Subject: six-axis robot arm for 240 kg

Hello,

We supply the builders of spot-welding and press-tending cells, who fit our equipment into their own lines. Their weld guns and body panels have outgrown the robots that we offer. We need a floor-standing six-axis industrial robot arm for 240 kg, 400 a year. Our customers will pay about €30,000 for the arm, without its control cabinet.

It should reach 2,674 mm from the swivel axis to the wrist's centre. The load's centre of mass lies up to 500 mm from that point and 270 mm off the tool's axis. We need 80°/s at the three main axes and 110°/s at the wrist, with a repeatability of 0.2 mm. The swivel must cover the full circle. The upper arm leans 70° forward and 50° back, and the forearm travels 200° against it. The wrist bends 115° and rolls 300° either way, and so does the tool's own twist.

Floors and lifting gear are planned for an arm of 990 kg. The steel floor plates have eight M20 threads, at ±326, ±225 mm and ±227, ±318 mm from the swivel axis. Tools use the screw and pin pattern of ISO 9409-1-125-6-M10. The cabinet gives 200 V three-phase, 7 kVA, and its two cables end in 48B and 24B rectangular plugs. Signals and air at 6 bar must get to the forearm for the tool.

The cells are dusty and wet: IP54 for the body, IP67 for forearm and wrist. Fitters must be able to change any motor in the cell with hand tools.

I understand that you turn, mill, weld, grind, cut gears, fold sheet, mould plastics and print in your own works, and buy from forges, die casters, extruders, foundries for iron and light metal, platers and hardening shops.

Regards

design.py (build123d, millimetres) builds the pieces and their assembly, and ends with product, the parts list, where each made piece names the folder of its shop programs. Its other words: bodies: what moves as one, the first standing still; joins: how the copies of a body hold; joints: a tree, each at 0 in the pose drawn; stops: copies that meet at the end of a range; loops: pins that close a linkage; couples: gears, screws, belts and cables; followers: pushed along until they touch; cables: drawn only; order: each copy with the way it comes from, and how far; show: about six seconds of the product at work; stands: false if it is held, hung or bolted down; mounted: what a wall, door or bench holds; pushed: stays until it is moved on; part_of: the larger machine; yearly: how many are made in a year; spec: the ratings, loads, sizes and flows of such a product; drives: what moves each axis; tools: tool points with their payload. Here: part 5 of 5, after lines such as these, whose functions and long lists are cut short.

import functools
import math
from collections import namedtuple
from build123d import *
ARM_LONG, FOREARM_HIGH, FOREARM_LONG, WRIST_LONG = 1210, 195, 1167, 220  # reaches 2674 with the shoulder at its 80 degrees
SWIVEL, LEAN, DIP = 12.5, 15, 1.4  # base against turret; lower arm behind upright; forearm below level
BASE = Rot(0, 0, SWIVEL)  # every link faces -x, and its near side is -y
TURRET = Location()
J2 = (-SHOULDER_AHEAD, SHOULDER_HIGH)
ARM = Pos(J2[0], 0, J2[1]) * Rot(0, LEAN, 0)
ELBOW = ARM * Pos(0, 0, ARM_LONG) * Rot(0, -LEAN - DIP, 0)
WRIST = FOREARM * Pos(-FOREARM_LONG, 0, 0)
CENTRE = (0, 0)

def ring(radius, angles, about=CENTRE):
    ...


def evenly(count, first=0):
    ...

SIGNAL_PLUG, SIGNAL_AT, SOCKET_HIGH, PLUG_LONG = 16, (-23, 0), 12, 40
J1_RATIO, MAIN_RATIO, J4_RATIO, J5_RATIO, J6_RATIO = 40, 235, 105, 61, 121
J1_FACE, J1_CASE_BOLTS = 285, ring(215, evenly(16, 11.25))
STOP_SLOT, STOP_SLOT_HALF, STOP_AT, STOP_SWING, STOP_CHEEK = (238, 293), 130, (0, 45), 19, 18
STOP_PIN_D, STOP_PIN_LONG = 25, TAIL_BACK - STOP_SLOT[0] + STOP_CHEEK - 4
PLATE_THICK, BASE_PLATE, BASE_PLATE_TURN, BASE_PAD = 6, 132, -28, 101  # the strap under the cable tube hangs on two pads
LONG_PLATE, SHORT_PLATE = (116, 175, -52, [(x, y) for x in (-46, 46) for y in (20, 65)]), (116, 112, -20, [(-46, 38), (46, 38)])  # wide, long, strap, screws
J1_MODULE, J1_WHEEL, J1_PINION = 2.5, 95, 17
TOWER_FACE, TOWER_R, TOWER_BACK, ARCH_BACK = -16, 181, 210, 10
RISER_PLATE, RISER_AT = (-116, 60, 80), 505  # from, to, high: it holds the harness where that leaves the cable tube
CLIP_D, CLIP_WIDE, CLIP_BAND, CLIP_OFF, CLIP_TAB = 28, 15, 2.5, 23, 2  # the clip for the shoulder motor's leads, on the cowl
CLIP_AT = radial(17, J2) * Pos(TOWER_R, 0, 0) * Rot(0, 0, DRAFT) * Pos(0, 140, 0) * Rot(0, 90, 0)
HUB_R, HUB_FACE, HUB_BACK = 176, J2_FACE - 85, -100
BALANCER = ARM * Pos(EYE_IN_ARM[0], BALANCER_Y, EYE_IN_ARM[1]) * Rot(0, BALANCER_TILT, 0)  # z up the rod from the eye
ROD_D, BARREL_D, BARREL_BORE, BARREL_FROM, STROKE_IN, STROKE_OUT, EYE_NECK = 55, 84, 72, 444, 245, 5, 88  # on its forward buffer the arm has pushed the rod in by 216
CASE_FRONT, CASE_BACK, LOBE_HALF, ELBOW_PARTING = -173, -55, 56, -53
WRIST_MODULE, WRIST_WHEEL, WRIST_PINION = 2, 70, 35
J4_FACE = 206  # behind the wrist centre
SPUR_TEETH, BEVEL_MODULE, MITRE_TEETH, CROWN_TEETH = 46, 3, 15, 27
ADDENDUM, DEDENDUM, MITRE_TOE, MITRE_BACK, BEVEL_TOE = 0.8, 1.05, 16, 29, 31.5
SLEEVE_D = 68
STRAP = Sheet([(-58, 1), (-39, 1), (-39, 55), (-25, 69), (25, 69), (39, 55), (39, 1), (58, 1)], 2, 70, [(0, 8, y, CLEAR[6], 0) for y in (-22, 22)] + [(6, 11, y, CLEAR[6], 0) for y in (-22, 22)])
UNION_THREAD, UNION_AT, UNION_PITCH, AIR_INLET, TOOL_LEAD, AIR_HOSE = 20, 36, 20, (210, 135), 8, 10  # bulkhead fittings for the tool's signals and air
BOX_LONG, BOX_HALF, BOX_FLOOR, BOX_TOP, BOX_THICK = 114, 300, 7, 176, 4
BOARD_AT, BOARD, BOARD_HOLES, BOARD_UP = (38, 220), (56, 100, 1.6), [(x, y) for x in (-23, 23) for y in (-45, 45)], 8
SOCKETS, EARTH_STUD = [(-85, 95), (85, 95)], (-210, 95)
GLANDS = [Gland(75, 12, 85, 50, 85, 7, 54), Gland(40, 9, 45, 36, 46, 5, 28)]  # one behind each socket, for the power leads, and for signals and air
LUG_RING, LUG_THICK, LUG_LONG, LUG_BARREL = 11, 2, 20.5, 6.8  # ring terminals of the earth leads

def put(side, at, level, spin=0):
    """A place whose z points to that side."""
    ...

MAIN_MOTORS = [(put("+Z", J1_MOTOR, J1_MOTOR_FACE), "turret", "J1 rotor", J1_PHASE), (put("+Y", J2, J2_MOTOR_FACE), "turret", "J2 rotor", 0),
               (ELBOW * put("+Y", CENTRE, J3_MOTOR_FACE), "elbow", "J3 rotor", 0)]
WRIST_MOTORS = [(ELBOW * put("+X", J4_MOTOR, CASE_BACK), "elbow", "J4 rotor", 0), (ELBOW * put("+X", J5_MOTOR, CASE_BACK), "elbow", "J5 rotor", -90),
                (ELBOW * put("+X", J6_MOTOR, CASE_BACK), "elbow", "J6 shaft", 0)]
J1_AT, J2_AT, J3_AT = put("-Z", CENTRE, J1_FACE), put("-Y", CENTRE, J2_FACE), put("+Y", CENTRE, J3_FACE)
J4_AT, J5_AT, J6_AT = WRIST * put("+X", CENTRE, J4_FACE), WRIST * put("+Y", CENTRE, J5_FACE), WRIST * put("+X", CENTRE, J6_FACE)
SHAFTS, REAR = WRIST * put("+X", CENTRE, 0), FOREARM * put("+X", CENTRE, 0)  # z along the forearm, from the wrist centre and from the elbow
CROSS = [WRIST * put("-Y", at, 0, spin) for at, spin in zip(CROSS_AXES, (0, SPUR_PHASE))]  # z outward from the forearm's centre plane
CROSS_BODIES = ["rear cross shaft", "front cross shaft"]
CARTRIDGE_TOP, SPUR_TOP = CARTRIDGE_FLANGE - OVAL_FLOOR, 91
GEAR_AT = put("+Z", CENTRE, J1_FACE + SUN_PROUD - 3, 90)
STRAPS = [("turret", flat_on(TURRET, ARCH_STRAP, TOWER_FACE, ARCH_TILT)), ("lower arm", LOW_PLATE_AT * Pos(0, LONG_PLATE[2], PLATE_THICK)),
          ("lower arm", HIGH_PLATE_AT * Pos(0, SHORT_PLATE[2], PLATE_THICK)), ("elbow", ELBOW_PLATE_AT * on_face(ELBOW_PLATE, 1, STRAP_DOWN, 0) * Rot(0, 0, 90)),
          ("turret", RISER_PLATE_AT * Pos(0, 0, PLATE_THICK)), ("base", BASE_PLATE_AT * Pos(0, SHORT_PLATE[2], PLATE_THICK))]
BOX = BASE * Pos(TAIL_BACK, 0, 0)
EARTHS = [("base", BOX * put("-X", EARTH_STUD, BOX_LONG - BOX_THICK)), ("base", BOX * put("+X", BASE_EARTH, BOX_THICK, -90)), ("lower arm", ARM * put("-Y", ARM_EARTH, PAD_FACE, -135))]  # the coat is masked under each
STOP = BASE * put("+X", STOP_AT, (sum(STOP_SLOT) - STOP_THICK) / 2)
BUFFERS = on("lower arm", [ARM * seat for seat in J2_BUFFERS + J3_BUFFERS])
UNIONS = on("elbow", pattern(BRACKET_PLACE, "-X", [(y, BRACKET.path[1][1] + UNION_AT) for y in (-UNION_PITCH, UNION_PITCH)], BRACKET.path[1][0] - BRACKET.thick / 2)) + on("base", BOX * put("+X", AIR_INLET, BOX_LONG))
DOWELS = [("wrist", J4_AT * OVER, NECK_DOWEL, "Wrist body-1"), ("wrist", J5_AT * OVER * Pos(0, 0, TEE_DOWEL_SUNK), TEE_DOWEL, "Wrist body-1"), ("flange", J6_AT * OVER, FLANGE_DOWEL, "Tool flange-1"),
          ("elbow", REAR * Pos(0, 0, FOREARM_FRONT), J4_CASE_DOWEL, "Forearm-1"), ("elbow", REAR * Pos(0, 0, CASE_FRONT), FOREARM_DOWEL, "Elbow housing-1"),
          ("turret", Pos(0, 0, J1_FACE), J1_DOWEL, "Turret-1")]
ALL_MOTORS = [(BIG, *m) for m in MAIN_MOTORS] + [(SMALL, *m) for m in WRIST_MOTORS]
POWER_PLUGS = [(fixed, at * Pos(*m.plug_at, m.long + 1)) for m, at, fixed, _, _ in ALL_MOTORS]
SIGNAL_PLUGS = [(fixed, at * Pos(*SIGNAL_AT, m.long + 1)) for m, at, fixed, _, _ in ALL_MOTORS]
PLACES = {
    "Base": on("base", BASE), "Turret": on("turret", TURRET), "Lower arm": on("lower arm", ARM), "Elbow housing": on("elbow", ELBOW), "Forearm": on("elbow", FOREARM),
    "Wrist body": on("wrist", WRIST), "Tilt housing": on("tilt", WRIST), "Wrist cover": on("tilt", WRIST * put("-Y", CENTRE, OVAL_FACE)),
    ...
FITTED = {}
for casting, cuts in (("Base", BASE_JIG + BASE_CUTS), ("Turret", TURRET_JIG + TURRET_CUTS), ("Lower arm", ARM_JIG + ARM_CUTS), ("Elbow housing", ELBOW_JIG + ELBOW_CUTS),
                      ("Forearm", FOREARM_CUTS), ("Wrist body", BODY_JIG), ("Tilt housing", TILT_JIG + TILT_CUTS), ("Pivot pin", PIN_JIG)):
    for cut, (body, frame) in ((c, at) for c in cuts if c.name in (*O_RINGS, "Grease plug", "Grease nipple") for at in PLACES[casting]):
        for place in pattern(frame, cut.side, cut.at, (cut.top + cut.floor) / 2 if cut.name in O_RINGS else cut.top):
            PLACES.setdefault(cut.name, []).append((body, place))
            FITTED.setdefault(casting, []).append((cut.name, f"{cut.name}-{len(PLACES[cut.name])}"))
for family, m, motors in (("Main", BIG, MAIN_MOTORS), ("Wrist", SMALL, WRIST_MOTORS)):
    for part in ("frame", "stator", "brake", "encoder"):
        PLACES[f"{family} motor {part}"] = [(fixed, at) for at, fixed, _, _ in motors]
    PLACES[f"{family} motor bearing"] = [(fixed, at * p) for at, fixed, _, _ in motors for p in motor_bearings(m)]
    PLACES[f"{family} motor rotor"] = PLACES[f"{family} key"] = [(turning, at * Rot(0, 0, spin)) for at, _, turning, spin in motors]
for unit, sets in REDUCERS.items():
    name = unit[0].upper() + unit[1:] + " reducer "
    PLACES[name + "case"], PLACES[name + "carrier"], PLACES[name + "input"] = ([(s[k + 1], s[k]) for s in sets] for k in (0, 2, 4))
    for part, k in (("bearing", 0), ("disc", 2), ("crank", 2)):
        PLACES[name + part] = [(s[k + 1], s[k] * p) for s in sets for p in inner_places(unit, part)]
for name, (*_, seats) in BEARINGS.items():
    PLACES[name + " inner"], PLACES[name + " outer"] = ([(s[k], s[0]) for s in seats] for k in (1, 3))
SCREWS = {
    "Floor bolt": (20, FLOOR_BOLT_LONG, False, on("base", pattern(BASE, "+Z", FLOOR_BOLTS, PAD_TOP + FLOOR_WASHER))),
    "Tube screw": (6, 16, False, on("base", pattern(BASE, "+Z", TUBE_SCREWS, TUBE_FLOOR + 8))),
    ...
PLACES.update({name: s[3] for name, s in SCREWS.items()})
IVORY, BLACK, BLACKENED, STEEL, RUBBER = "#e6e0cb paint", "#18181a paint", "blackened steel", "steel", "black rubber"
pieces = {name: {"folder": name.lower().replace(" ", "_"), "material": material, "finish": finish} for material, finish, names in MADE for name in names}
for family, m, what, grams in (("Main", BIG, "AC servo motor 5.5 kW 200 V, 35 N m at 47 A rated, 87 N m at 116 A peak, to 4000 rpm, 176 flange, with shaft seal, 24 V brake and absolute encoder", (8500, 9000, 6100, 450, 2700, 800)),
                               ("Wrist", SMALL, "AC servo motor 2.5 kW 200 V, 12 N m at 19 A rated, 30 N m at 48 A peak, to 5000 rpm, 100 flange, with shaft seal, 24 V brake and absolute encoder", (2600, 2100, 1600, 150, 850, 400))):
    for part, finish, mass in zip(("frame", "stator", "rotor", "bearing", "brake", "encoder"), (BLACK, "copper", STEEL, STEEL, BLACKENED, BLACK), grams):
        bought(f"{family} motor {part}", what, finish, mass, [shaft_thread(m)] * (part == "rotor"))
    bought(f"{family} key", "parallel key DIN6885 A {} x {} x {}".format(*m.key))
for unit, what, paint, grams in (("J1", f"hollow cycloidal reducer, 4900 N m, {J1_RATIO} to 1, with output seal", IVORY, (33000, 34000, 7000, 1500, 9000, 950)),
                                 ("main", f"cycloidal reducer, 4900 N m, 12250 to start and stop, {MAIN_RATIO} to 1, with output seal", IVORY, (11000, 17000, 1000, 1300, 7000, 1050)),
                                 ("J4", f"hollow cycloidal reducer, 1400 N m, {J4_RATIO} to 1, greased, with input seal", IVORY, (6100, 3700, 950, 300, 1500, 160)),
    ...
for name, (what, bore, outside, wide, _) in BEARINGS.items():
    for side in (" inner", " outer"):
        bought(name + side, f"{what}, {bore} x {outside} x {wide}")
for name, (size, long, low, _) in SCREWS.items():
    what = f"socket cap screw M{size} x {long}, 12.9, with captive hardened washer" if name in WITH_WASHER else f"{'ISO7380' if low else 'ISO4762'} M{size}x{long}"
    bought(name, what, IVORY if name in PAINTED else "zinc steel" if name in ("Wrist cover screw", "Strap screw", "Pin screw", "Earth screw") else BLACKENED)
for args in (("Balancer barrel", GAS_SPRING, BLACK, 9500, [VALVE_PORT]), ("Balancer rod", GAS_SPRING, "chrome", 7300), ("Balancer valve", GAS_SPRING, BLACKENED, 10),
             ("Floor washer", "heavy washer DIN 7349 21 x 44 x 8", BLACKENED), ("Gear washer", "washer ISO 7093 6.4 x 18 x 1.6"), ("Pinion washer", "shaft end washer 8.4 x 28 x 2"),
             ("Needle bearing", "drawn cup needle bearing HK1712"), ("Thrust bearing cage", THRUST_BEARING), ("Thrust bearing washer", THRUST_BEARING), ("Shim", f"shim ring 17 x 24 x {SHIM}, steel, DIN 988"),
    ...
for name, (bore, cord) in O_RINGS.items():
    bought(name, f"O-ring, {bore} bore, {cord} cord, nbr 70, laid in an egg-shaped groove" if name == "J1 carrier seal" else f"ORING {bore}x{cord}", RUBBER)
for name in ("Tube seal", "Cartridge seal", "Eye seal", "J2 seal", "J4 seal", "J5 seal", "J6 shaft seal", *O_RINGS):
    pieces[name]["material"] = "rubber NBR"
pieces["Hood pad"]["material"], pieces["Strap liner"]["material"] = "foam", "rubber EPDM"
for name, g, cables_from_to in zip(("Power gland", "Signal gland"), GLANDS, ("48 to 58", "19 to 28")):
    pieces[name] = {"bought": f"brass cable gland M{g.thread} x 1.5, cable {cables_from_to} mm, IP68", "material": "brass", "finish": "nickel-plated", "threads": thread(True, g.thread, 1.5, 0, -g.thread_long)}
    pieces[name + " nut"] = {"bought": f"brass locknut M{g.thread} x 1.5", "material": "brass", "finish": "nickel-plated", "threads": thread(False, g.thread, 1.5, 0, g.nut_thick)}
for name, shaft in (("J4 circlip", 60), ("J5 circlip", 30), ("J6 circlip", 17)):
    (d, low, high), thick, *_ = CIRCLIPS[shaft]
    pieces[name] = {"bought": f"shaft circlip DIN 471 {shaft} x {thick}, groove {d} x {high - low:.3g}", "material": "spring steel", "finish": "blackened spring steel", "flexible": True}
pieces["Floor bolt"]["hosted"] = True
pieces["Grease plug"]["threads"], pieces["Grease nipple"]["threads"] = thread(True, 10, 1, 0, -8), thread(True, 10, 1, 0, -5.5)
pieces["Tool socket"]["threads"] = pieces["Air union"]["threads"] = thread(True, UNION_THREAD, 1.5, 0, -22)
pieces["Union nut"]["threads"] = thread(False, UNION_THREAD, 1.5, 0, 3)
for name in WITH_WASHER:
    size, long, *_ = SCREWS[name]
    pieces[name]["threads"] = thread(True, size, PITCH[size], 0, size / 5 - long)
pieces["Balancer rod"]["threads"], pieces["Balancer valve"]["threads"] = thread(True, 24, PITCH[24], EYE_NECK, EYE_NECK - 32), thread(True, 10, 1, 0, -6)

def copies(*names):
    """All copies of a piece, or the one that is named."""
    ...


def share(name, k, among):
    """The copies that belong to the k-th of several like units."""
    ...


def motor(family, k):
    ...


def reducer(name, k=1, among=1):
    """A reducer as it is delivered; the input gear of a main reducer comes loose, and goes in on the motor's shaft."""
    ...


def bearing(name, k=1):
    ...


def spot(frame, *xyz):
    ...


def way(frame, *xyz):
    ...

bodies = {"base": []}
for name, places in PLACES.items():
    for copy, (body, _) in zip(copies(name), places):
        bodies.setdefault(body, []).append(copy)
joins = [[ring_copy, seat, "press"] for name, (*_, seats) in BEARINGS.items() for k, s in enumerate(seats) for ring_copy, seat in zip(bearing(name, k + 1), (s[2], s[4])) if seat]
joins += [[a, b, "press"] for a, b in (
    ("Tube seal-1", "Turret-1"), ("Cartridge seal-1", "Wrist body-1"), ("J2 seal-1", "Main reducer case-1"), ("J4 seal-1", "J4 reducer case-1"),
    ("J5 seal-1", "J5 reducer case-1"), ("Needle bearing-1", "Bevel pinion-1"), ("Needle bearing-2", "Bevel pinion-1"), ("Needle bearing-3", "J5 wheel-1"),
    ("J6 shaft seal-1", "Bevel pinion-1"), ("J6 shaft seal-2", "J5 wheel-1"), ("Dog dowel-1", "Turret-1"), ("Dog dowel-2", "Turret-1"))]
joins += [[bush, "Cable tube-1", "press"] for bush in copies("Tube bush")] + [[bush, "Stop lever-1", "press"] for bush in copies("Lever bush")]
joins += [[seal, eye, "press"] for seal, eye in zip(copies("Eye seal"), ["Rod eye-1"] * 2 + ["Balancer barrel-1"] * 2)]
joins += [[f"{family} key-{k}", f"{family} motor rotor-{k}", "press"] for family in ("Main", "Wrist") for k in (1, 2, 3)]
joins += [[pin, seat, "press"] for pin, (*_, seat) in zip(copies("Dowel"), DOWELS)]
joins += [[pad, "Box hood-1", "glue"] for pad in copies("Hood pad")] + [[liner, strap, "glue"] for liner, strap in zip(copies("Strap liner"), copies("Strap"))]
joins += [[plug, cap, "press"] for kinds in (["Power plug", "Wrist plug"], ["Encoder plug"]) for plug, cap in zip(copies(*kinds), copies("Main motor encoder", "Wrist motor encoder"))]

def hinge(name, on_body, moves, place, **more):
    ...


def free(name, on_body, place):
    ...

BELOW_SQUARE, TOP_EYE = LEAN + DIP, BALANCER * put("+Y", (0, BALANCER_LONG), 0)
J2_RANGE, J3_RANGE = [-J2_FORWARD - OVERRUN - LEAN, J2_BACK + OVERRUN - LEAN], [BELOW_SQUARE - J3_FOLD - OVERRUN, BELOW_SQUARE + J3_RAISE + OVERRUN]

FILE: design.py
joints = [
    hinge("J1", "base", "turret", Pos(0, 0, J1_FACE), range=[SWIVEL - 180, SWIVEL + 180]),
    hinge("J2", "turret", "lower arm", put("+Y", J2, HUB_FACE), range=J2_RANGE),
    hinge("J3", "lower arm", "elbow", ELBOW * J3_AT, range=J3_RANGE),
    hinge("J4", "elbow", "wrist", J4_AT, range=[-360, 360]),
    hinge("J5", "wrist", "tilt", J5_AT, range=[-130, 130]),
    hinge("J6", "tilt", "flange", J6_AT, range=[-360, 360]),
    hinge("J1 stop", "base", "stop lever", STOP, range=[0, 2 * STOP_SWING]),
    hinge("balancer swing", "lower arm", "balancer barrel", TOP_EYE, range=[-30, 30]),
    {"name": "balancer stroke", "type": "slide", "on": "balancer barrel", "moves": "balancer rod", "at": spot(BALANCER, 0, 0, BARREL_FROM), "axis": way(BALANCER, 0, 0, 1), "range": [-STROKE_OUT, STROKE_IN]},
    free("J1 input", "turret", GEAR_AT), free("J1 rotor", "turret", MAIN_MOTORS[0][0]), free("J2 rotor", "lower arm", MAIN_MOTORS[1][0]), free("J3 rotor", "elbow", MAIN_MOTORS[2][0]),
    free("J4 shaft", "elbow", REAR * Pos(0, 0, CASE_FRONT)), free("J4 rotor", "elbow", WRIST_MOTORS[0][0]),
    free("J5 input", "wrist", J5_AT), free("J5 shaft", "wrist", SHAFTS * Pos(0, 0, J4_FACE)), free("J5 rotor", "elbow", WRIST_MOTORS[1][0]),
    free("J6 input", "tilt", J6_AT), *(free(body, "tilt", at * Pos(0, 0, CARTRIDGE_TOP)) for body, at in zip(CROSS_BODIES, CROSS)),
    free("J6 shaft", "wrist", SHAFTS * Pos(0, 0, MITRE_BACK)),
]


def couple(follows, drive, ratio, follower, driver, **more):
    return {"follows": follows, "drive": drive, "ratio": ratio, "between": [follower, driver], **more}


# The J5 and J6 shafts run through the joints before them, so the J5 motor turns with J4 too, and the J6 motor with J4 and J5; the controller makes up for it.
# Each couple gives the ratio with those joints standing still
SPUR_RATIO = WRIST_WHEEL / WRIST_PINION
couples = [
    couple("J1 input", "J1", J1_RATIO, "J1 reducer input-1", "J1 reducer crank-1", unit=True),
    couple("J1 rotor", "J1 input", -J1_WHEEL / J1_PINION, "Swivel pinion-1", "Centre gear-1"),
    couple("J2 rotor", "J2", -MAIN_RATIO - 1, "Main reducer input-1", "Main reducer disc-1", unit=True),
    couple("J3 rotor", "J3", -MAIN_RATIO, "Main reducer input-2", "Main reducer disc-4", unit=True),
    couple("J4 shaft", "J4", J4_RATIO, "J4 reducer input-1", "J4 reducer crank-1", unit=True),
    couple("J4 rotor", "J4 shaft", -SPUR_RATIO, "J4 pinion-1", "J4 wheel-1"),
    couple("J5 input", "J5", -J5_RATIO, "J5 reducer input-1", "J5 reducer case-1", unit=True),
    couple("J5 shaft", "J5 input", -CROWN_TEETH / MITRE_TEETH, "Bevel pinion-1", "Crown gear-1"),
    couple("J5 rotor", "J5 shaft", -SPUR_RATIO, "J5 pinion-1", "J5 wheel-1"),
    couple("J6 input", "J6", J6_RATIO, "J6 reducer input-1", "J6 reducer crank-1", unit=True),
    couple("front cross shaft", "J6 input", 1, "Mitre gear-3", "Mitre gear-4"),
    couple("rear cross shaft", "front cross shaft", -1, "Wrist spur-1", "Wrist spur-2"),
    couple("J6 shaft", "rear cross shaft", -1, "Mitre gear-1", "Mitre gear-2"),
]


def drive(joint, family, k, rated, peak, speed, **more):
    return {"joint": joint, "by": [f"{family} motor stator-{k}", f"{family} motor rotor-{k}"], "rated": rated, "peak": peak, "speed": speed, "brake": True, **more}


# Overall ratios 223.5, 236, 235, 210, 220 and 121: the motors run at 3910, 3540, 3920, 4550, 4580 and 3930 rpm. Rated torque and top speed don't come together.
# With the loaded forearm laid over backward the spring is near its dead centre, and the drive holds up to 6200: the motor gives 6600 without a pause,
# and that is half of the reducer's starting torque. Its 4900 is the mean over a cycle for 6000 hours of life.
drives = [drive("J1", "Main", 1, 4700, 12250, 105), drive("J2", "Main", 2, 4900, 12250, 90), drive("J3", "Main", 3, 4900, 12250, 100),
          drive("J4", "Wrist", 1, 1337, 3400, 130), drive("J5", "Wrist", 2, 1337, 3400, 125, **{"with": "J4"}), drive("J6", "Wrist", 3, 720, 1960, 195, **{"with": "J5"})]


def step(names, toward=None, travel=None):
    return {"put": copies(*names) if isinstance(names, list) else copies(names), **({"from": toward, "travel": travel} if toward else {})}


def straight(name, part=None):
    """Copies that go in along their own axis, as screws and plugs do."""
    names = part or copies(name)
    return step(names, way(PLACES[name][int(names[0].rsplit("-")[-1]) - 1][1], 0, 0, 1), SCREWS[name][1] + 3 if name in SCREWS else 14)


def group(name, *steps):
    return {"group": name, "steps": list(steps)}


def fittings(casting):
    return [straight(name, [copy]) for name, copy in FITTED[casting]]


def end_screw(k):
    return [straight(name, [f"{name}-{k}"]) for name in ("Gear washer", "Gear screw")]


def earthed(k):
    return [straight(name, [f"{name}-{k}"]) for name in ("Ring terminal", "Earth screw")]


def sidelong(name, frame, level=None, sunk=0):
    """Bolts round the z axis of frame that are brought in from the side, one by one, and then pushed home. level: they come in along this line, over the heads of the others. sunk: depth of their spot faces."""
    steps, (size, long, *_) = [], SCREWS[name]
    for copy, (_, at) in zip(copies(name), PLACES[name]):
        outward = Vector(level) * math.copysign(1, (at.position - frame.position).dot(Vector(level))) if level else Vector(way(frame, *tuple((frame.inverse() * at).position)[:2], 0))
        steps.append({"put": [copy], "path": [[round(v, 3) for v in move] for move in (Vector(way(at, 0, 0, 1)) * (long + sunk + 2 + size * bool(level)), outward * 150)]})
    return steps


def input_gear(k):
    return [step(f"Main reducer input-{k}", NEAR, 65), straight("Input gear screw", [f"Input gear screw-{k}"])]


def buffered():
    return [s for k, pad in enumerate(copies("Shoulder buffer", "Buffer")) for s in (straight(pad[:-2], [pad]), straight("Buffer screw", share("Buffer screw", k + 1, len(BUFFERS))))]


def strapped(k):
    out = way(STRAPS[k - 1][1], 0, 0, 1)
    return [group(f"strap {k}", step(f"Strap-{k}"), step(f"Strap liner-{k}", [-v for v in out], 70)), step(f"@strap {k}", out, 10), straight("Strap screw", share("Strap screw", k, len(STRAPS)))]


def plate_screws(body):
    return straight("Plate screw", [copy for copy in copies("Plate screw") if copy in bodies[body]])


def pinned(k):
    return straight("Dowel", share("Dowel", k, len(DOWELS)))


def bulkhead(copy, k):
    return [step(copy, way(UNIONS[k - 1][1], 0, 0, 1), 30), step(f"Union nut-{k}", way(UNIONS[k - 1][1], 0, 0, -1), 22)]


def keyed(family, k):
    return [step(motor(family, k)), step(f"{family} key-{k}", way(PLACES[f"{family} key"][k - 1][1], 1, 0, 0), 8)]


ABOVE, BELOW, NEAR, FAR, AHEAD, BEHIND = [0, 0, 1], [0, 0, -1], [0, -1, 0], [0, 1, 0], way(ELBOW, -1, 0, 0), way(ELBOW, 1, 0, 0)
SWING_IN = 14  # the balancer goes up into the arm ahead of the fork, and is swung back into it
DRIVER_PLUGS = fittings("Tilt housing")[3:5]
order = [
    group("base", step("Base"), step("Short plate-2", BELOW, 110), plate_screws("base"), *strapped(6)), step("@base"), straight("Floor washer"), straight("Floor bolt"), *fittings("Base"),
    group("cable tube", step("Cable tube"), step("Tube bush-1", BELOW, 25)), step("@cable tube", ABOVE, 85), straight("Tube screw"),
    group("lever", step("Stop lever"), *(step(bush, way(STOP, 0, 0, side), 25) for bush, side in zip(copies("Lever bush"), (-1, 1)))), step("@lever", ABOVE, 175), step("Stop pin", way(BASE, 1, 0, 0), STOP_PIN_LONG + 5),
    step(reducer("J1"), ABOVE, 210), straight("J1 case bolt"),
    group("centre gear", step("Centre gear"), step(bearing("Centre bearing"), ABOVE, 15)), step("@centre gear", ABOVE, 90), straight("Centre gear screw"),
    group("turret", step("Turret"), pinned(6), *fittings("Turret"), step("J1 carrier seal", BELOW, 14), step("Tube seal", BELOW, 75), step("Dog dowel", BELOW, 45), step("Dog plate", BELOW, 45), straight("Dog plate screw"), step("Dog", BELOW, 25), straight("Dog screw")),
    step("@turret", ABOVE, 160), straight("Turret bolt"), {"put": ["Tube bush-2"], "path": [[0, 0, 45], [0, -450, 0]]}, step("Riser plate", FAR, 10), plate_screws("turret"), *strapped(5), straight("Cable clip"), straight("Clip screw"),
    group("J1 motor", *keyed("Main", 1), step("Swivel pinion", BELOW, 65), straight("Swivel pinion screw")), step("@J1 motor", ABOVE, 130), straight("Main motor bolt", share("Main motor bolt", 1, 3)),
    group("lower arm", step("Lower arm"), *fittings("Lower arm"), *buffered(), step(reducer("Main", 1, 2), FAR, 40), straight("J2 case bolt"), step("J2 seal", FAR, 140)),
    step("@lower arm", NEAR, 130), straight("J2 big bolt"), straight("J2 small bolt"),
    group("J2 motor", *keyed("Main", 2), *input_gear(1)), step("@J2 motor", FAR, 230), straight("Main motor bolt", share("Main motor bolt", 2, 3)),
    group("balancer", step(["Balancer barrel", "Balancer rod", "Balancer valve"]), step("Rod eye", way(BALANCER, 0, 0, -1), 40), step(bearing("Eye bearing", 1), NEAR, 55), step(bearing("Eye bearing", 2), NEAR, 55),
          *(step(copies(name)[k::2], side, 14) for k, side in enumerate((NEAR, FAR)) for name in ("Eye seal", "Eye spacer"))),
    {**step("@balancer", way(BALANCER * Rot(0, SWING_IN, 0), 0, 0, -1), 790), "turn": {"at": spot(TOP_EYE, 0, 0, 0), "axis": FAR, "angle": SWING_IN}},
    step("Pivot pin", NEAR, 145), straight("Pin screw"), *fittings("Pivot pin"),
    group("elbow", step("Elbow housing"), *fittings("Elbow housing"), pinned(5), step(reducer("Main", 2, 2), NEAR, 90), straight("J3 case bolt")),
    step("@elbow", FAR, 80), straight("J3 big bolt"), straight("J3 small bolt"),
    group("J3 motor", *keyed("Main", 3), *input_gear(2)), step("@J3 motor", FAR, 130), straight("Main motor bolt", share("Main motor bolt", 3, 3)),
    group("J5 wheel", step("J5 wheel"), step(bearing("J5 bearing"), AHEAD, 185)),
    group("wheels", step("J4 wheel"), step(bearing("J4 bearing"), AHEAD, 115), step("Wheel cartridge", AHEAD, 115), step(bearing("J4 front bearing"), AHEAD, 55), step("J4 circlip", AHEAD, 40),
          step("@J5 wheel", BEHIND, 185), step(bearing("J5 front bearing"), AHEAD, 50), step("J5 circlip-1", AHEAD, 45), step("Needle bearing-3", AHEAD, 20), step("J6 shaft seal-2", AHEAD, 8)),
    group("forearm", step("Forearm"), pinned(4), *fittings("Forearm"), step("@wheels", BEHIND, 145), step("Wheel cartridge screw", BEHIND, 85)), step("@forearm", AHEAD, 90), *sidelong("Forearm bolt", REAR, level=FAR),
    group("J4 motor", *keyed("Wrist", 1), step("J4 pinion", AHEAD, 45), straight("Pinion washer", ["Pinion washer-1"]), straight("Pinion screw", ["Pinion screw-1"])),
    group("J5 motor", *keyed("Wrist", 2), step("J5 pinion", AHEAD, 45), straight("Pinion washer", ["Pinion washer-2"]), straight("Pinion screw", ["Pinion screw-2"])),
    group("J6 motor", *keyed("Wrist", 3), step("Coupling", AHEAD, 45), straight("Set screw")),
    *(s for k in (1, 2, 3) for s in (step(f"@J{k + 3} motor", BEHIND, 300 if k == 3 else 100), straight("Wrist motor bolt", share("Wrist motor bolt", k, 3)))),
    group("J4 reducer", step(reducer("J4")), step("J4 seal", AHEAD, 16)),
    *(step(name, AHEAD, 720) for name in ("J6 tube", "J5 tube", "J4 tube")), step("@J4 reducer", AHEAD, 130), *sidelong("J4 case bolt", REAR),
    group("pinion shaft", step("Bevel pinion"), step("Needle bearing-2", BEHIND, 20), step(bearing("Pinion bearing"), BEHIND, 170), step(bearing("Neck bearing"), BEHIND, 60),
          step("J5 circlip-2", BEHIND, 40), step("Stub shaft", AHEAD, 270), step("Needle bearing-1", AHEAD, 32), *(step(name, BEHIND, 42) for name in ("J6 shaft seal-1", "Circlip washer", "J6 circlip")),
          step(["Thrust bearing cage", "Thrust bearing washer"], AHEAD, 20), step("Mitre gear-1", AHEAD, 16), *end_screw(1)),
    group("J5 reducer", step(reducer("J5")), step("J5 seal", NEAR, 65), step("Shim-4", NEAR, 16), step("Crown gear", NEAR, 16), *end_screw(5)),
    group("J6 reducer", step(reducer("J6")), step("Shim-3", BEHIND, 16), step("Mitre gear-4", BEHIND, 16), *end_screw(4)),
    *(group(f"cartridge {k}", step(f"Cartridge-{k}"), step(bearing("Cross bearing", 2 * k - 1), FAR, 14), step(f"Cross spacer-{k}", NEAR, 38),
            step(bearing("Cross bearing", 2 * k), NEAR, 14), step(f"Cross shaft-{k}", NEAR, 60), step(f"Shim-{k}", FAR, 16), step(f"Mitre gear-{k + 1}", FAR, 16), *end_screw(k + 1)) for k in (1, 2)),
    group("wrist body", step("Wrist body"), pinned(1), pinned(2), *fittings("Wrist body"), step("@pinion shaft", BEHIND, 200), step(bearing("Support bearing"), NEAR, 28), step("Cartridge seal", NEAR, 12)),
    step("@wrist body", AHEAD, 85), *sidelong("Neck bolt", SHAFTS),
    group("fork", step("Tilt housing"), *(s for s in fittings("Tilt housing") if s not in DRIVER_PLUGS)), step("@fork", AHEAD, 200),
    step("@J5 reducer", FAR, 105), *sidelong("J5 carrier bolt", J5_AT, level=way(WRIST, 0, 0, 1), sunk=5), *DRIVER_PLUGS, straight("J5 case bolt"), step("@cartridge 1", NEAR, 95), step("@cartridge 2", NEAR, 95),
    straight("Cartridge screw"), step("Wrist spur-1", NEAR, 30), step("Wrist spur-2", NEAR, 30), *end_screw(6), *end_screw(7), step("Wrist cover", NEAR, 10), straight("Wrist cover screw"),
    step("@J6 reducer", AHEAD, 70), straight("J6 case bolt"), group("flange", step("Tool flange"), pinned(3)), step("@flange", AHEAD, 16), straight("Flange bolt"),
    step("Front cover", way(BASE, -1, 0, 1), 30), straight("Front cover screw"),
    group("tray", step("Box tray"), *(straight(name) for name in ("Power gland", "Signal gland", "Power gland nut", "Signal gland nut", "Board spacer")), step("Battery board", ABOVE, 10),
          {"put": copies("Board screw"), "path": [[0, 0, 40], [150 * v for v in way(BASE, 1, 0, 0)]]}, step("Battery pack", ABOVE, 10), straight("Pack screw")),
    step("@tray", way(BASE, 1, 0, 0), 60), straight("Box screw"), *earthed(2),
    group("panel", step("Socket panel"), step(["Power socket", "Signal socket"], way(BASE, 1, 0, 0), 30), straight("Power socket screw"), straight("Socket screw"), *bulkhead("Air union-2", 3), *earthed(1), straight("Earth nut")),
    step("@panel", way(BASE, 1, 0, 0), 50), straight("Panel screw"),
    group("hood", step("Box hood"), *(straight("Hood pad", [pad]) for pad in copies("Hood pad"))), step("@hood", ABOVE, 175), straight("Hood screw"),
    step(["Long plate", "Short plate-1"], NEAR, 10), plate_screws("lower arm"), *earthed(3),
    step("Elbow stay", NEAR, 10), straight("Stay screw", ["Stay screw-1"]), straight("Elbow plate"), plate_screws("elbow"), straight("Stay screw", ["Stay screw-2"]), *(s for k in (1, 2, 3, 4) for s in strapped(k)),
    group("bracket", step("Tool bracket"), *bulkhead("Tool socket-1", 1), *bulkhead("Air union-1", 2)), step("@bracket", FAR, 20), straight("Bracket screw"),
    *(straight(name, [copy]) for name in ("Power plug", "Wrist plug", "Encoder plug") for copy in copies(name)),
]


def run(body, frame, *points):
    return [(body, Vector(spot(frame, *p))) for p in points]


def through_strap(k, sign=1):
    body, at = STRAPS[k]
    return run(body, at, *[(0, sign * y, SLEEVE_D / 2 - 1) for y in (-STRAP.wide / 2, 0, STRAP.wide / 2)])


def curve(radius, *corners):
    """Points at even steps along a line whose corners ease into arcs of this radius."""
    points, parts = [Vector(c) for c in corners], []
    start = points[0]
    for a, b, c in zip(points, points[1:], points[2:]):
        enter, leave = (b - a).normalized(), (c - b).normalized()
        back = radius * math.tan(math.radians(enter.get_angle(leave)) / 2)
        parts += [Edge.make_line(start, b - enter * back), Edge.make_tangent_arc(b - enter * back, enter, start := b + leave * back)]
    line = Wire(parts + [Edge.make_line(start, points[-1])])
    count = math.ceil(line.length / (0.5 * radius))
    steps = [line @ (k / count) for k in range(count + 1)]
    return [steps[0], *((a + 4 * b + c) / 6 for a, b, c in zip(steps, steps[1:], steps[2:])), steps[-1]]


def bundled(route, lay, later=None):
    """The way of one lead that lies off the middle of a harness; later: where it moves to over the first steps."""
    points, side, out = [p for _, p in route], Vector(1, 0, 0), []
    for k, (body, p) in enumerate(route):
        along = (points[min(k + 1, len(points) - 1)] - points[max(k - 1, 0)]).normalized()
        side = (side - along * side.dot(along)).normalized()
        a, b, _ = Vector(lay) + (Vector(later or lay) - Vector(lay)) * math.sin(math.pi / 2 * min(1, k / 3)) ** 2
        out.append((body, p + side * a + along.cross(side) * b))
    return out


def straight_on(route, long):
    (_, a), (_, b) = route[-2:]
    return b + (b - a).normalized() * long


def cable(d, finish, route):
    return {"d": d, "finish": finish, "through": [[body, [round(v, 1) for v in p]] for body, p in route]}


def through_gland(k, end):
    y, z = SOCKETS[k]
    return run("base", BOX, (-GLANDS[k].high - 4, y, z), (-20, y, z), (GLANDS[k].thread_long, y, z), (end, y, z))


# The harness twists between the strap under the cable tube and the one above it. No lead bends tighter than three diameters
LOW_RUN, RISER_Y = BASE_PAD - PLATE_THICK - SLEEVE_D / 2 + 1, ARCH_BACK - SLEEVE_D / 2 + 1
UNDER_TUBE = run("base", BASE, *curve(82, (0, 0, 190), (0, 0, LOW_RUN), (*ring(BASE_PLATE + SHORT_PLATE[2] + STRAP.wide / 2, [BASE_PLATE_TURN])[0], LOW_RUN)))
TO_GLANDS = [run("base", BASE, (166, -87, 62), (205, -99, 66), (245, -101, 75), (280, -98, 85), (313, -90, 93)),
             run("base", BASE, *curve(44, (186, 20, 64), (186, 100, 70), (295, 100, 88), (325, 85, 95), (340, 85, 95)))]
RISER = run("base", BASE, (0, 0, 250), (0, 0, 315)) + run("turret", TURRET, *curve(90, (0, 0, 372), (0, 0, 400), (0, RISER_Y, 447), (0, RISER_Y, RISER_AT)), (0, RISER_Y, RISER_AT + STRAP.wide / 2))
SLEEVE = [*through_strap(0, -1), *run("turret", TURRET, (176, -52, 564), (219, -59, 503), (237, -93, 450), (206, -150, 416), (135, -186, 412), (60, -222, 412), (-10, -268, 404), (-82, -310, 406), (-150, -336, 448), (-192, -336, 545)),
          *run("lower arm", ARM, (42, -331, 131), (10, -330, 280)), *through_strap(1), *run("lower arm", ARM, (-24, -330, 500), (-16, -331, 636), (-3, -331, 797), (8, -330, 890)), *through_strap(2)]
BOOT = [("turret", p) for p in curve(54, RISER[-1][1], straight_on(RISER, 12), spot(TURRET, 0, -43, 600), straight_on(SLEEVE[1::-1], 119), SLEEVE[0][1])[:-1]]
# The loop at the elbow lies outboard of the lower arm's head, whatever the angle
LOOP = run("lower arm", ARM, (14, -331, 1062), (48, -334, 1122), (86, -336, 1180)) + run("elbow", ELBOW, (98, -337, 10), (72, -337, 56), (14, -335, 84), (-48, -328, 118), (-94, -306, 172), (-110, -274, 232)) + through_strap(3)
CREST = run("elbow", ELBOW, (-112, -175, 372), (-112, -143, 399), (-112, -102, 405), (-112, -60, 400), (-112, -20, 396), (-112, 16, 395))
SPUR_OFF = run("elbow", ELBOW, (-124, 54, 390), (-156, 84, 368), (-196, 102, 334), (-226, 112, 308))  # to the forearm, for the tool's signals and air
HARNESS = BOOT + SLEEVE + LOOP + CREST
# the corners of each motor's leads, from where they leave the harness
BRANCHES = [run("turret", TURRET, (24, 30, 645), (118, 30, 726), (118, 30, 830)), run("turret", TURRET, (-16, 40, 660)) + run("turret", CLIP_AT, *[(CLIP_OFF + 3, y, CLIP_D / 2 + 2) for y in (-62, 352)]),
            run("elbow", ELBOW, (24, 380, 150)), run("elbow", ELBOW, (40, 122, 330), (241, 122, 300)), run("elbow", ELBOW, (-20, 66, 400), (241, 17, 394)), run("elbow", ELBOW, (20, 84, 335), (241, 66, 285))]
# where the leads lie: power, encoder, and the tool's two with the earth. Above the swivel the leads of J1 and J2 have left, and the thickest takes the outside of the bend
POWER_LAY, ENCODER_LAY, SPARE_LAY = ring(12.3, evenly(3, -15)) + ring(19.6, evenly(3, 45)), ring(26, evenly(3, -15)) + ring(24, evenly(3, 75)), ring(25.3, evenly(3, 18))
UPPER_POWER, UPPER_ENCODER, UPPER_SPARE = [None, None, (-16, -5), (4, 8), (-12, 13), (2, -17)], [None, None, (-15, -21), (6, 24), (-25, 9), (17, -16)], [(20, 6), (-5, 25), (-4, -27)]
SIGNAL_LAY = ring(9.3, evenly(7, 20))


def from_box(gland, lay, in_gland, end=BOX_LONG - 22):
    """From a socket of the rear box to the strap above the cable tube."""
    route, (a, b), (c, e) = UNDER_TUBE + TO_GLANDS[gland] + through_gland(gland, end), lay, in_gland
    under, rest = bundled(UNDER_TUBE, (a, -b)), bundled(route, (c, -e))[len(UNDER_TUBE):]
    if gland:  # the thin leads turn aside behind the strap, each on its own arc
        under += [("base", p) for p in curve(33, under[-1][1], straight_on(under, 62), rest[0][1])[1:-1]]
    return (under + rest)[::-1] + bundled(RISER, lay)


def lead(k, d, gland, in_gland, lay, upper, plug):
    """To a plug of the k-th motor; its encoder's lead runs beside its power lead."""
    trunk = from_box(gland, lay, in_gland) + (bundled(HARNESS, lay, upper)[1:] if upper else [])
    (body, at), radius = plug, 3.4 * ALL_MOTORS[k][0].lead
    corners = [trunk[-1][1], straight_on(trunk, radius if upper else radius / 2), *(p + Vector(4, 0, 13) * gland for _, p in BRANCHES[k])]
    over = (corners[-1] - Vector(spot(at, 0, 0, 0))).dot(Vector(way(at, 0, 0, 1)))
    return cable(d, RUBBER, trunk + [(body, p) for p in curve(radius, *corners, spot(at, 0, 0, over), spot(at, 0, 0, PLUG_LONG))[1:]])


def tool_line(k, d, finish, start, *last):
    """From the rear box to the forearm's bracket."""
    (body, end), trunk = UNIONS[k], bundled(HARNESS, SPARE_LAY[k], UPPER_SPARE[k])[1:]
    spur = [("elbow", p + (trunk[-1][1] - HARNESS[-1][1]) * share) for (_, p), share in zip(SPUR_OFF, (0.75, 0.45, 0.3, 0.3))]
    return cable(d, finish, start + trunk + spur + run("elbow", ELBOW, *last) + run(body, end, (0, 0, 16 + d), (0, 0, 16)))


def tie(d, ends, *shares):
    """A black band round the sleeve, over so much of the way between two of its points."""
    (body, a), (_, b) = ends
    return cable(d, "black plastic", [(body, a + (b - a) * share) for share in shares])


def earth_lead(k, route):
    """From the power socket's earth to a ring terminal."""
    return cable(6, "#8fae1b plastic", route + run(*EARTHS[k], *[(LUG_LONG + x, 0, LUG_BARREL / 2) for x in (8, 0)]))


# Supply rails, all fused in the cabinet (7 kVA), whose two-channel stop circuit cuts the drives and lets the brakes fall in:
#   motor power, 200 V three-phase and earth, a drive for each motor. J1 to J3: 0.75 N m/A, 180 V at top speed, 35 A at the reducers' rating and 116 A peak,
#     on 10 mm2 (90 C), 125 A contacts in the base and 150 A plugs. J4 to J6: 0.62 N m/A, 172 V, 14 A and 48 A, on 2.5 mm2, 70 A contacts and plugs;
#   earth, from the power socket: 10 mm2 to the socket panel, the base and the lower arm, and a core of each power lead to its motor, and so to the link that carries it;
#   brakes, 24 V, 1.5 A each, a relay output and two cores of its power lead for each motor: both through the power socket;
#   encoders, 5 V, 0.15 A each, a shielded serial lead from each drive's input through the signal socket;
#   encoder memory, 3.6 V, 0.2 mA, from the battery pack through the board's diodes to the six encoder leads;
#   tool, 24 V, 2 A, with ten inputs and outputs of the cabinet: a lead from the signal socket to the socket on the forearm, and beside it a hose for air at 6 bar.
cables = [*(lead(k, m.lead, 0, POWER_LAY[k], POWER_LAY[k], UPPER_POWER[k], plug) for k, ((m, *_), plug) in enumerate(zip(ALL_MOTORS, POWER_PLUGS))),
          *(lead(k, 6, 1, SIGNAL_LAY[k], ENCODER_LAY[k], UPPER_ENCODER[k], plug) for k, plug in enumerate(SIGNAL_PLUGS)),
          tool_line(0, TOOL_LEAD, RUBBER, from_box(1, SPARE_LAY[0], SIGNAL_LAY[6]), (-248, 120, 280)),
          tool_line(1, AIR_HOSE, "blue plastic", run("base", BOX, *curve(34, (BOX_LONG - 22, *AIR_INLET), (62, *AIR_INLET), (62, *SOCKETS[1]), (22, *SOCKETS[1]))[:-1]) + from_box(1, SPARE_LAY[1], CENTRE, 22), (-262, 119, 294), (-291, 123, 276)),
          *(cable(g.cable, RUBBER, through_gland(k, 25)) for k, g in enumerate(GLANDS)),
          earth_lead(0, run("base", BOX, (100, -146, 95), (103, -164, 95))), earth_lead(1, run("base", BOX, (92, -134, 95), (74, -142, 84), (48, -154, 64), (20, -158, 62))),
          earth_lead(2, from_box(0, SPARE_LAY[2], ring(23.5, [255])[0]) + bundled(HARNESS, SPARE_LAY[2], UPPER_SPARE[2])[1:len(BOOT) + 14] + run("lower arm", ARM, (20, -326, 235), (44, -316, 280), (64, -305, 320), (66, -299, 352), (58, -295, 380), (58, -291.5, 404))),
          cable(SLEEVE_D - 4, "#55555c plastic", UNDER_TUBE[::-1] + RISER + BOOT[1:] + SLEEVE[:1]), cable(SLEEVE_D - 2, "#cfced6 plastic", SLEEVE + LOOP), cable(SLEEVE_D - 5, "#cfced6 plastic", LOOP[-2:] + CREST),
          cable(SLEEVE_D - 26, "#cfced6 plastic", CREST[-2:] + SPUR_OFF), tie(SLEEVE_D + 2, SLEEVE[4:6], 0, 0.6), *(tie(SLEEVE_D - 2, CREST[-2:], at, at + 0.12) for at in (0.1, 0.7)),
          cable(4, "red plastic", run("base", BOX, (35, -191, BOX_FLOOR + 10), (36, -150, 30), (38, 120, 30), (38, 180, BOX_FLOOR + BOARD_UP + 8))),
          cable(6, RUBBER, run("base", BOX, (52, 220, BOX_FLOOR + BOARD_UP + 8), (52, 205, 62), (66, 150, 78), (BOX_LONG - 22, 125, 88)))]

product = {
    "name": "Six-axis industrial robot, 240 kg payload",
    "yearly": 400,
    "pieces": pieces, "bodies": bodies, "joins": joins, "joints": joints, "couples": couples, "drives": drives,
    "loops": [{"between": ["balancer rod", "turret"], "at": spot(BALANCER, 0, 0, 0), "axis": FAR}],
    "stops": [{"joint": "balancer stroke", "at": end, "between": ["Balancer rod-1", "Balancer barrel-1"]} for end in (-STROKE_OUT, STROKE_IN)]
             + [{"joint": "J1 stop", "at": end, "between": ["Stop lever-1", "Base-1"]} for end in (0, 2 * STOP_SWING)]
             + [{"joint": joint, "at": end, "between": [pad, lug]} for joint, ends, pads, lug in (("J2", J2_RANGE, copies("Shoulder buffer")[::-1], "Turret-1"), ("J3", J3_RANGE, copies("Buffer"), "Elbow housing-1")) for end, pad in zip(ends, pads)],
    "followers": [{"joint": "J1 stop", "between": ["Stop lever-1", "Dog-1"], "pushed": True}],
    "tools": [{"on": "Tool flange-1", "at": spot(WRIST, -WRIST_LONG, 0, 0), "payload_kg": 240}],
    "cables": cables,
    "order": order,
    "show": [{"move": {"J1": 45, "J2": -55, "J3": 20, "J5": -55}, "seconds": 1.5}, {"move": {"J6": 120}, "seconds": 0.8}, {"move": {"J1": 0, "J2": -10, "J3": 10, "J5": 0}, "seconds": 1},
             {"move": {"J1": -60, "J2": -45, "J3": 35, "J4": 90, "J5": 80, "J6": -60}, "seconds": 1.5}, {"move": {f"J{k}": 0 for k in range(1, 7)}, "seconds": 1.4}],
    "stands": False, "part_of": "robot cell with a steel floor plate", "mounted": ["Base-1", *copies("Floor bolt")],
    "spec": {"grams": 990000, "volts": 200, "watts": 7000, "ip": 54, "mates": [["Tool flange-1", "PCD 125"]]},  # forearm and wrist are IP67
}
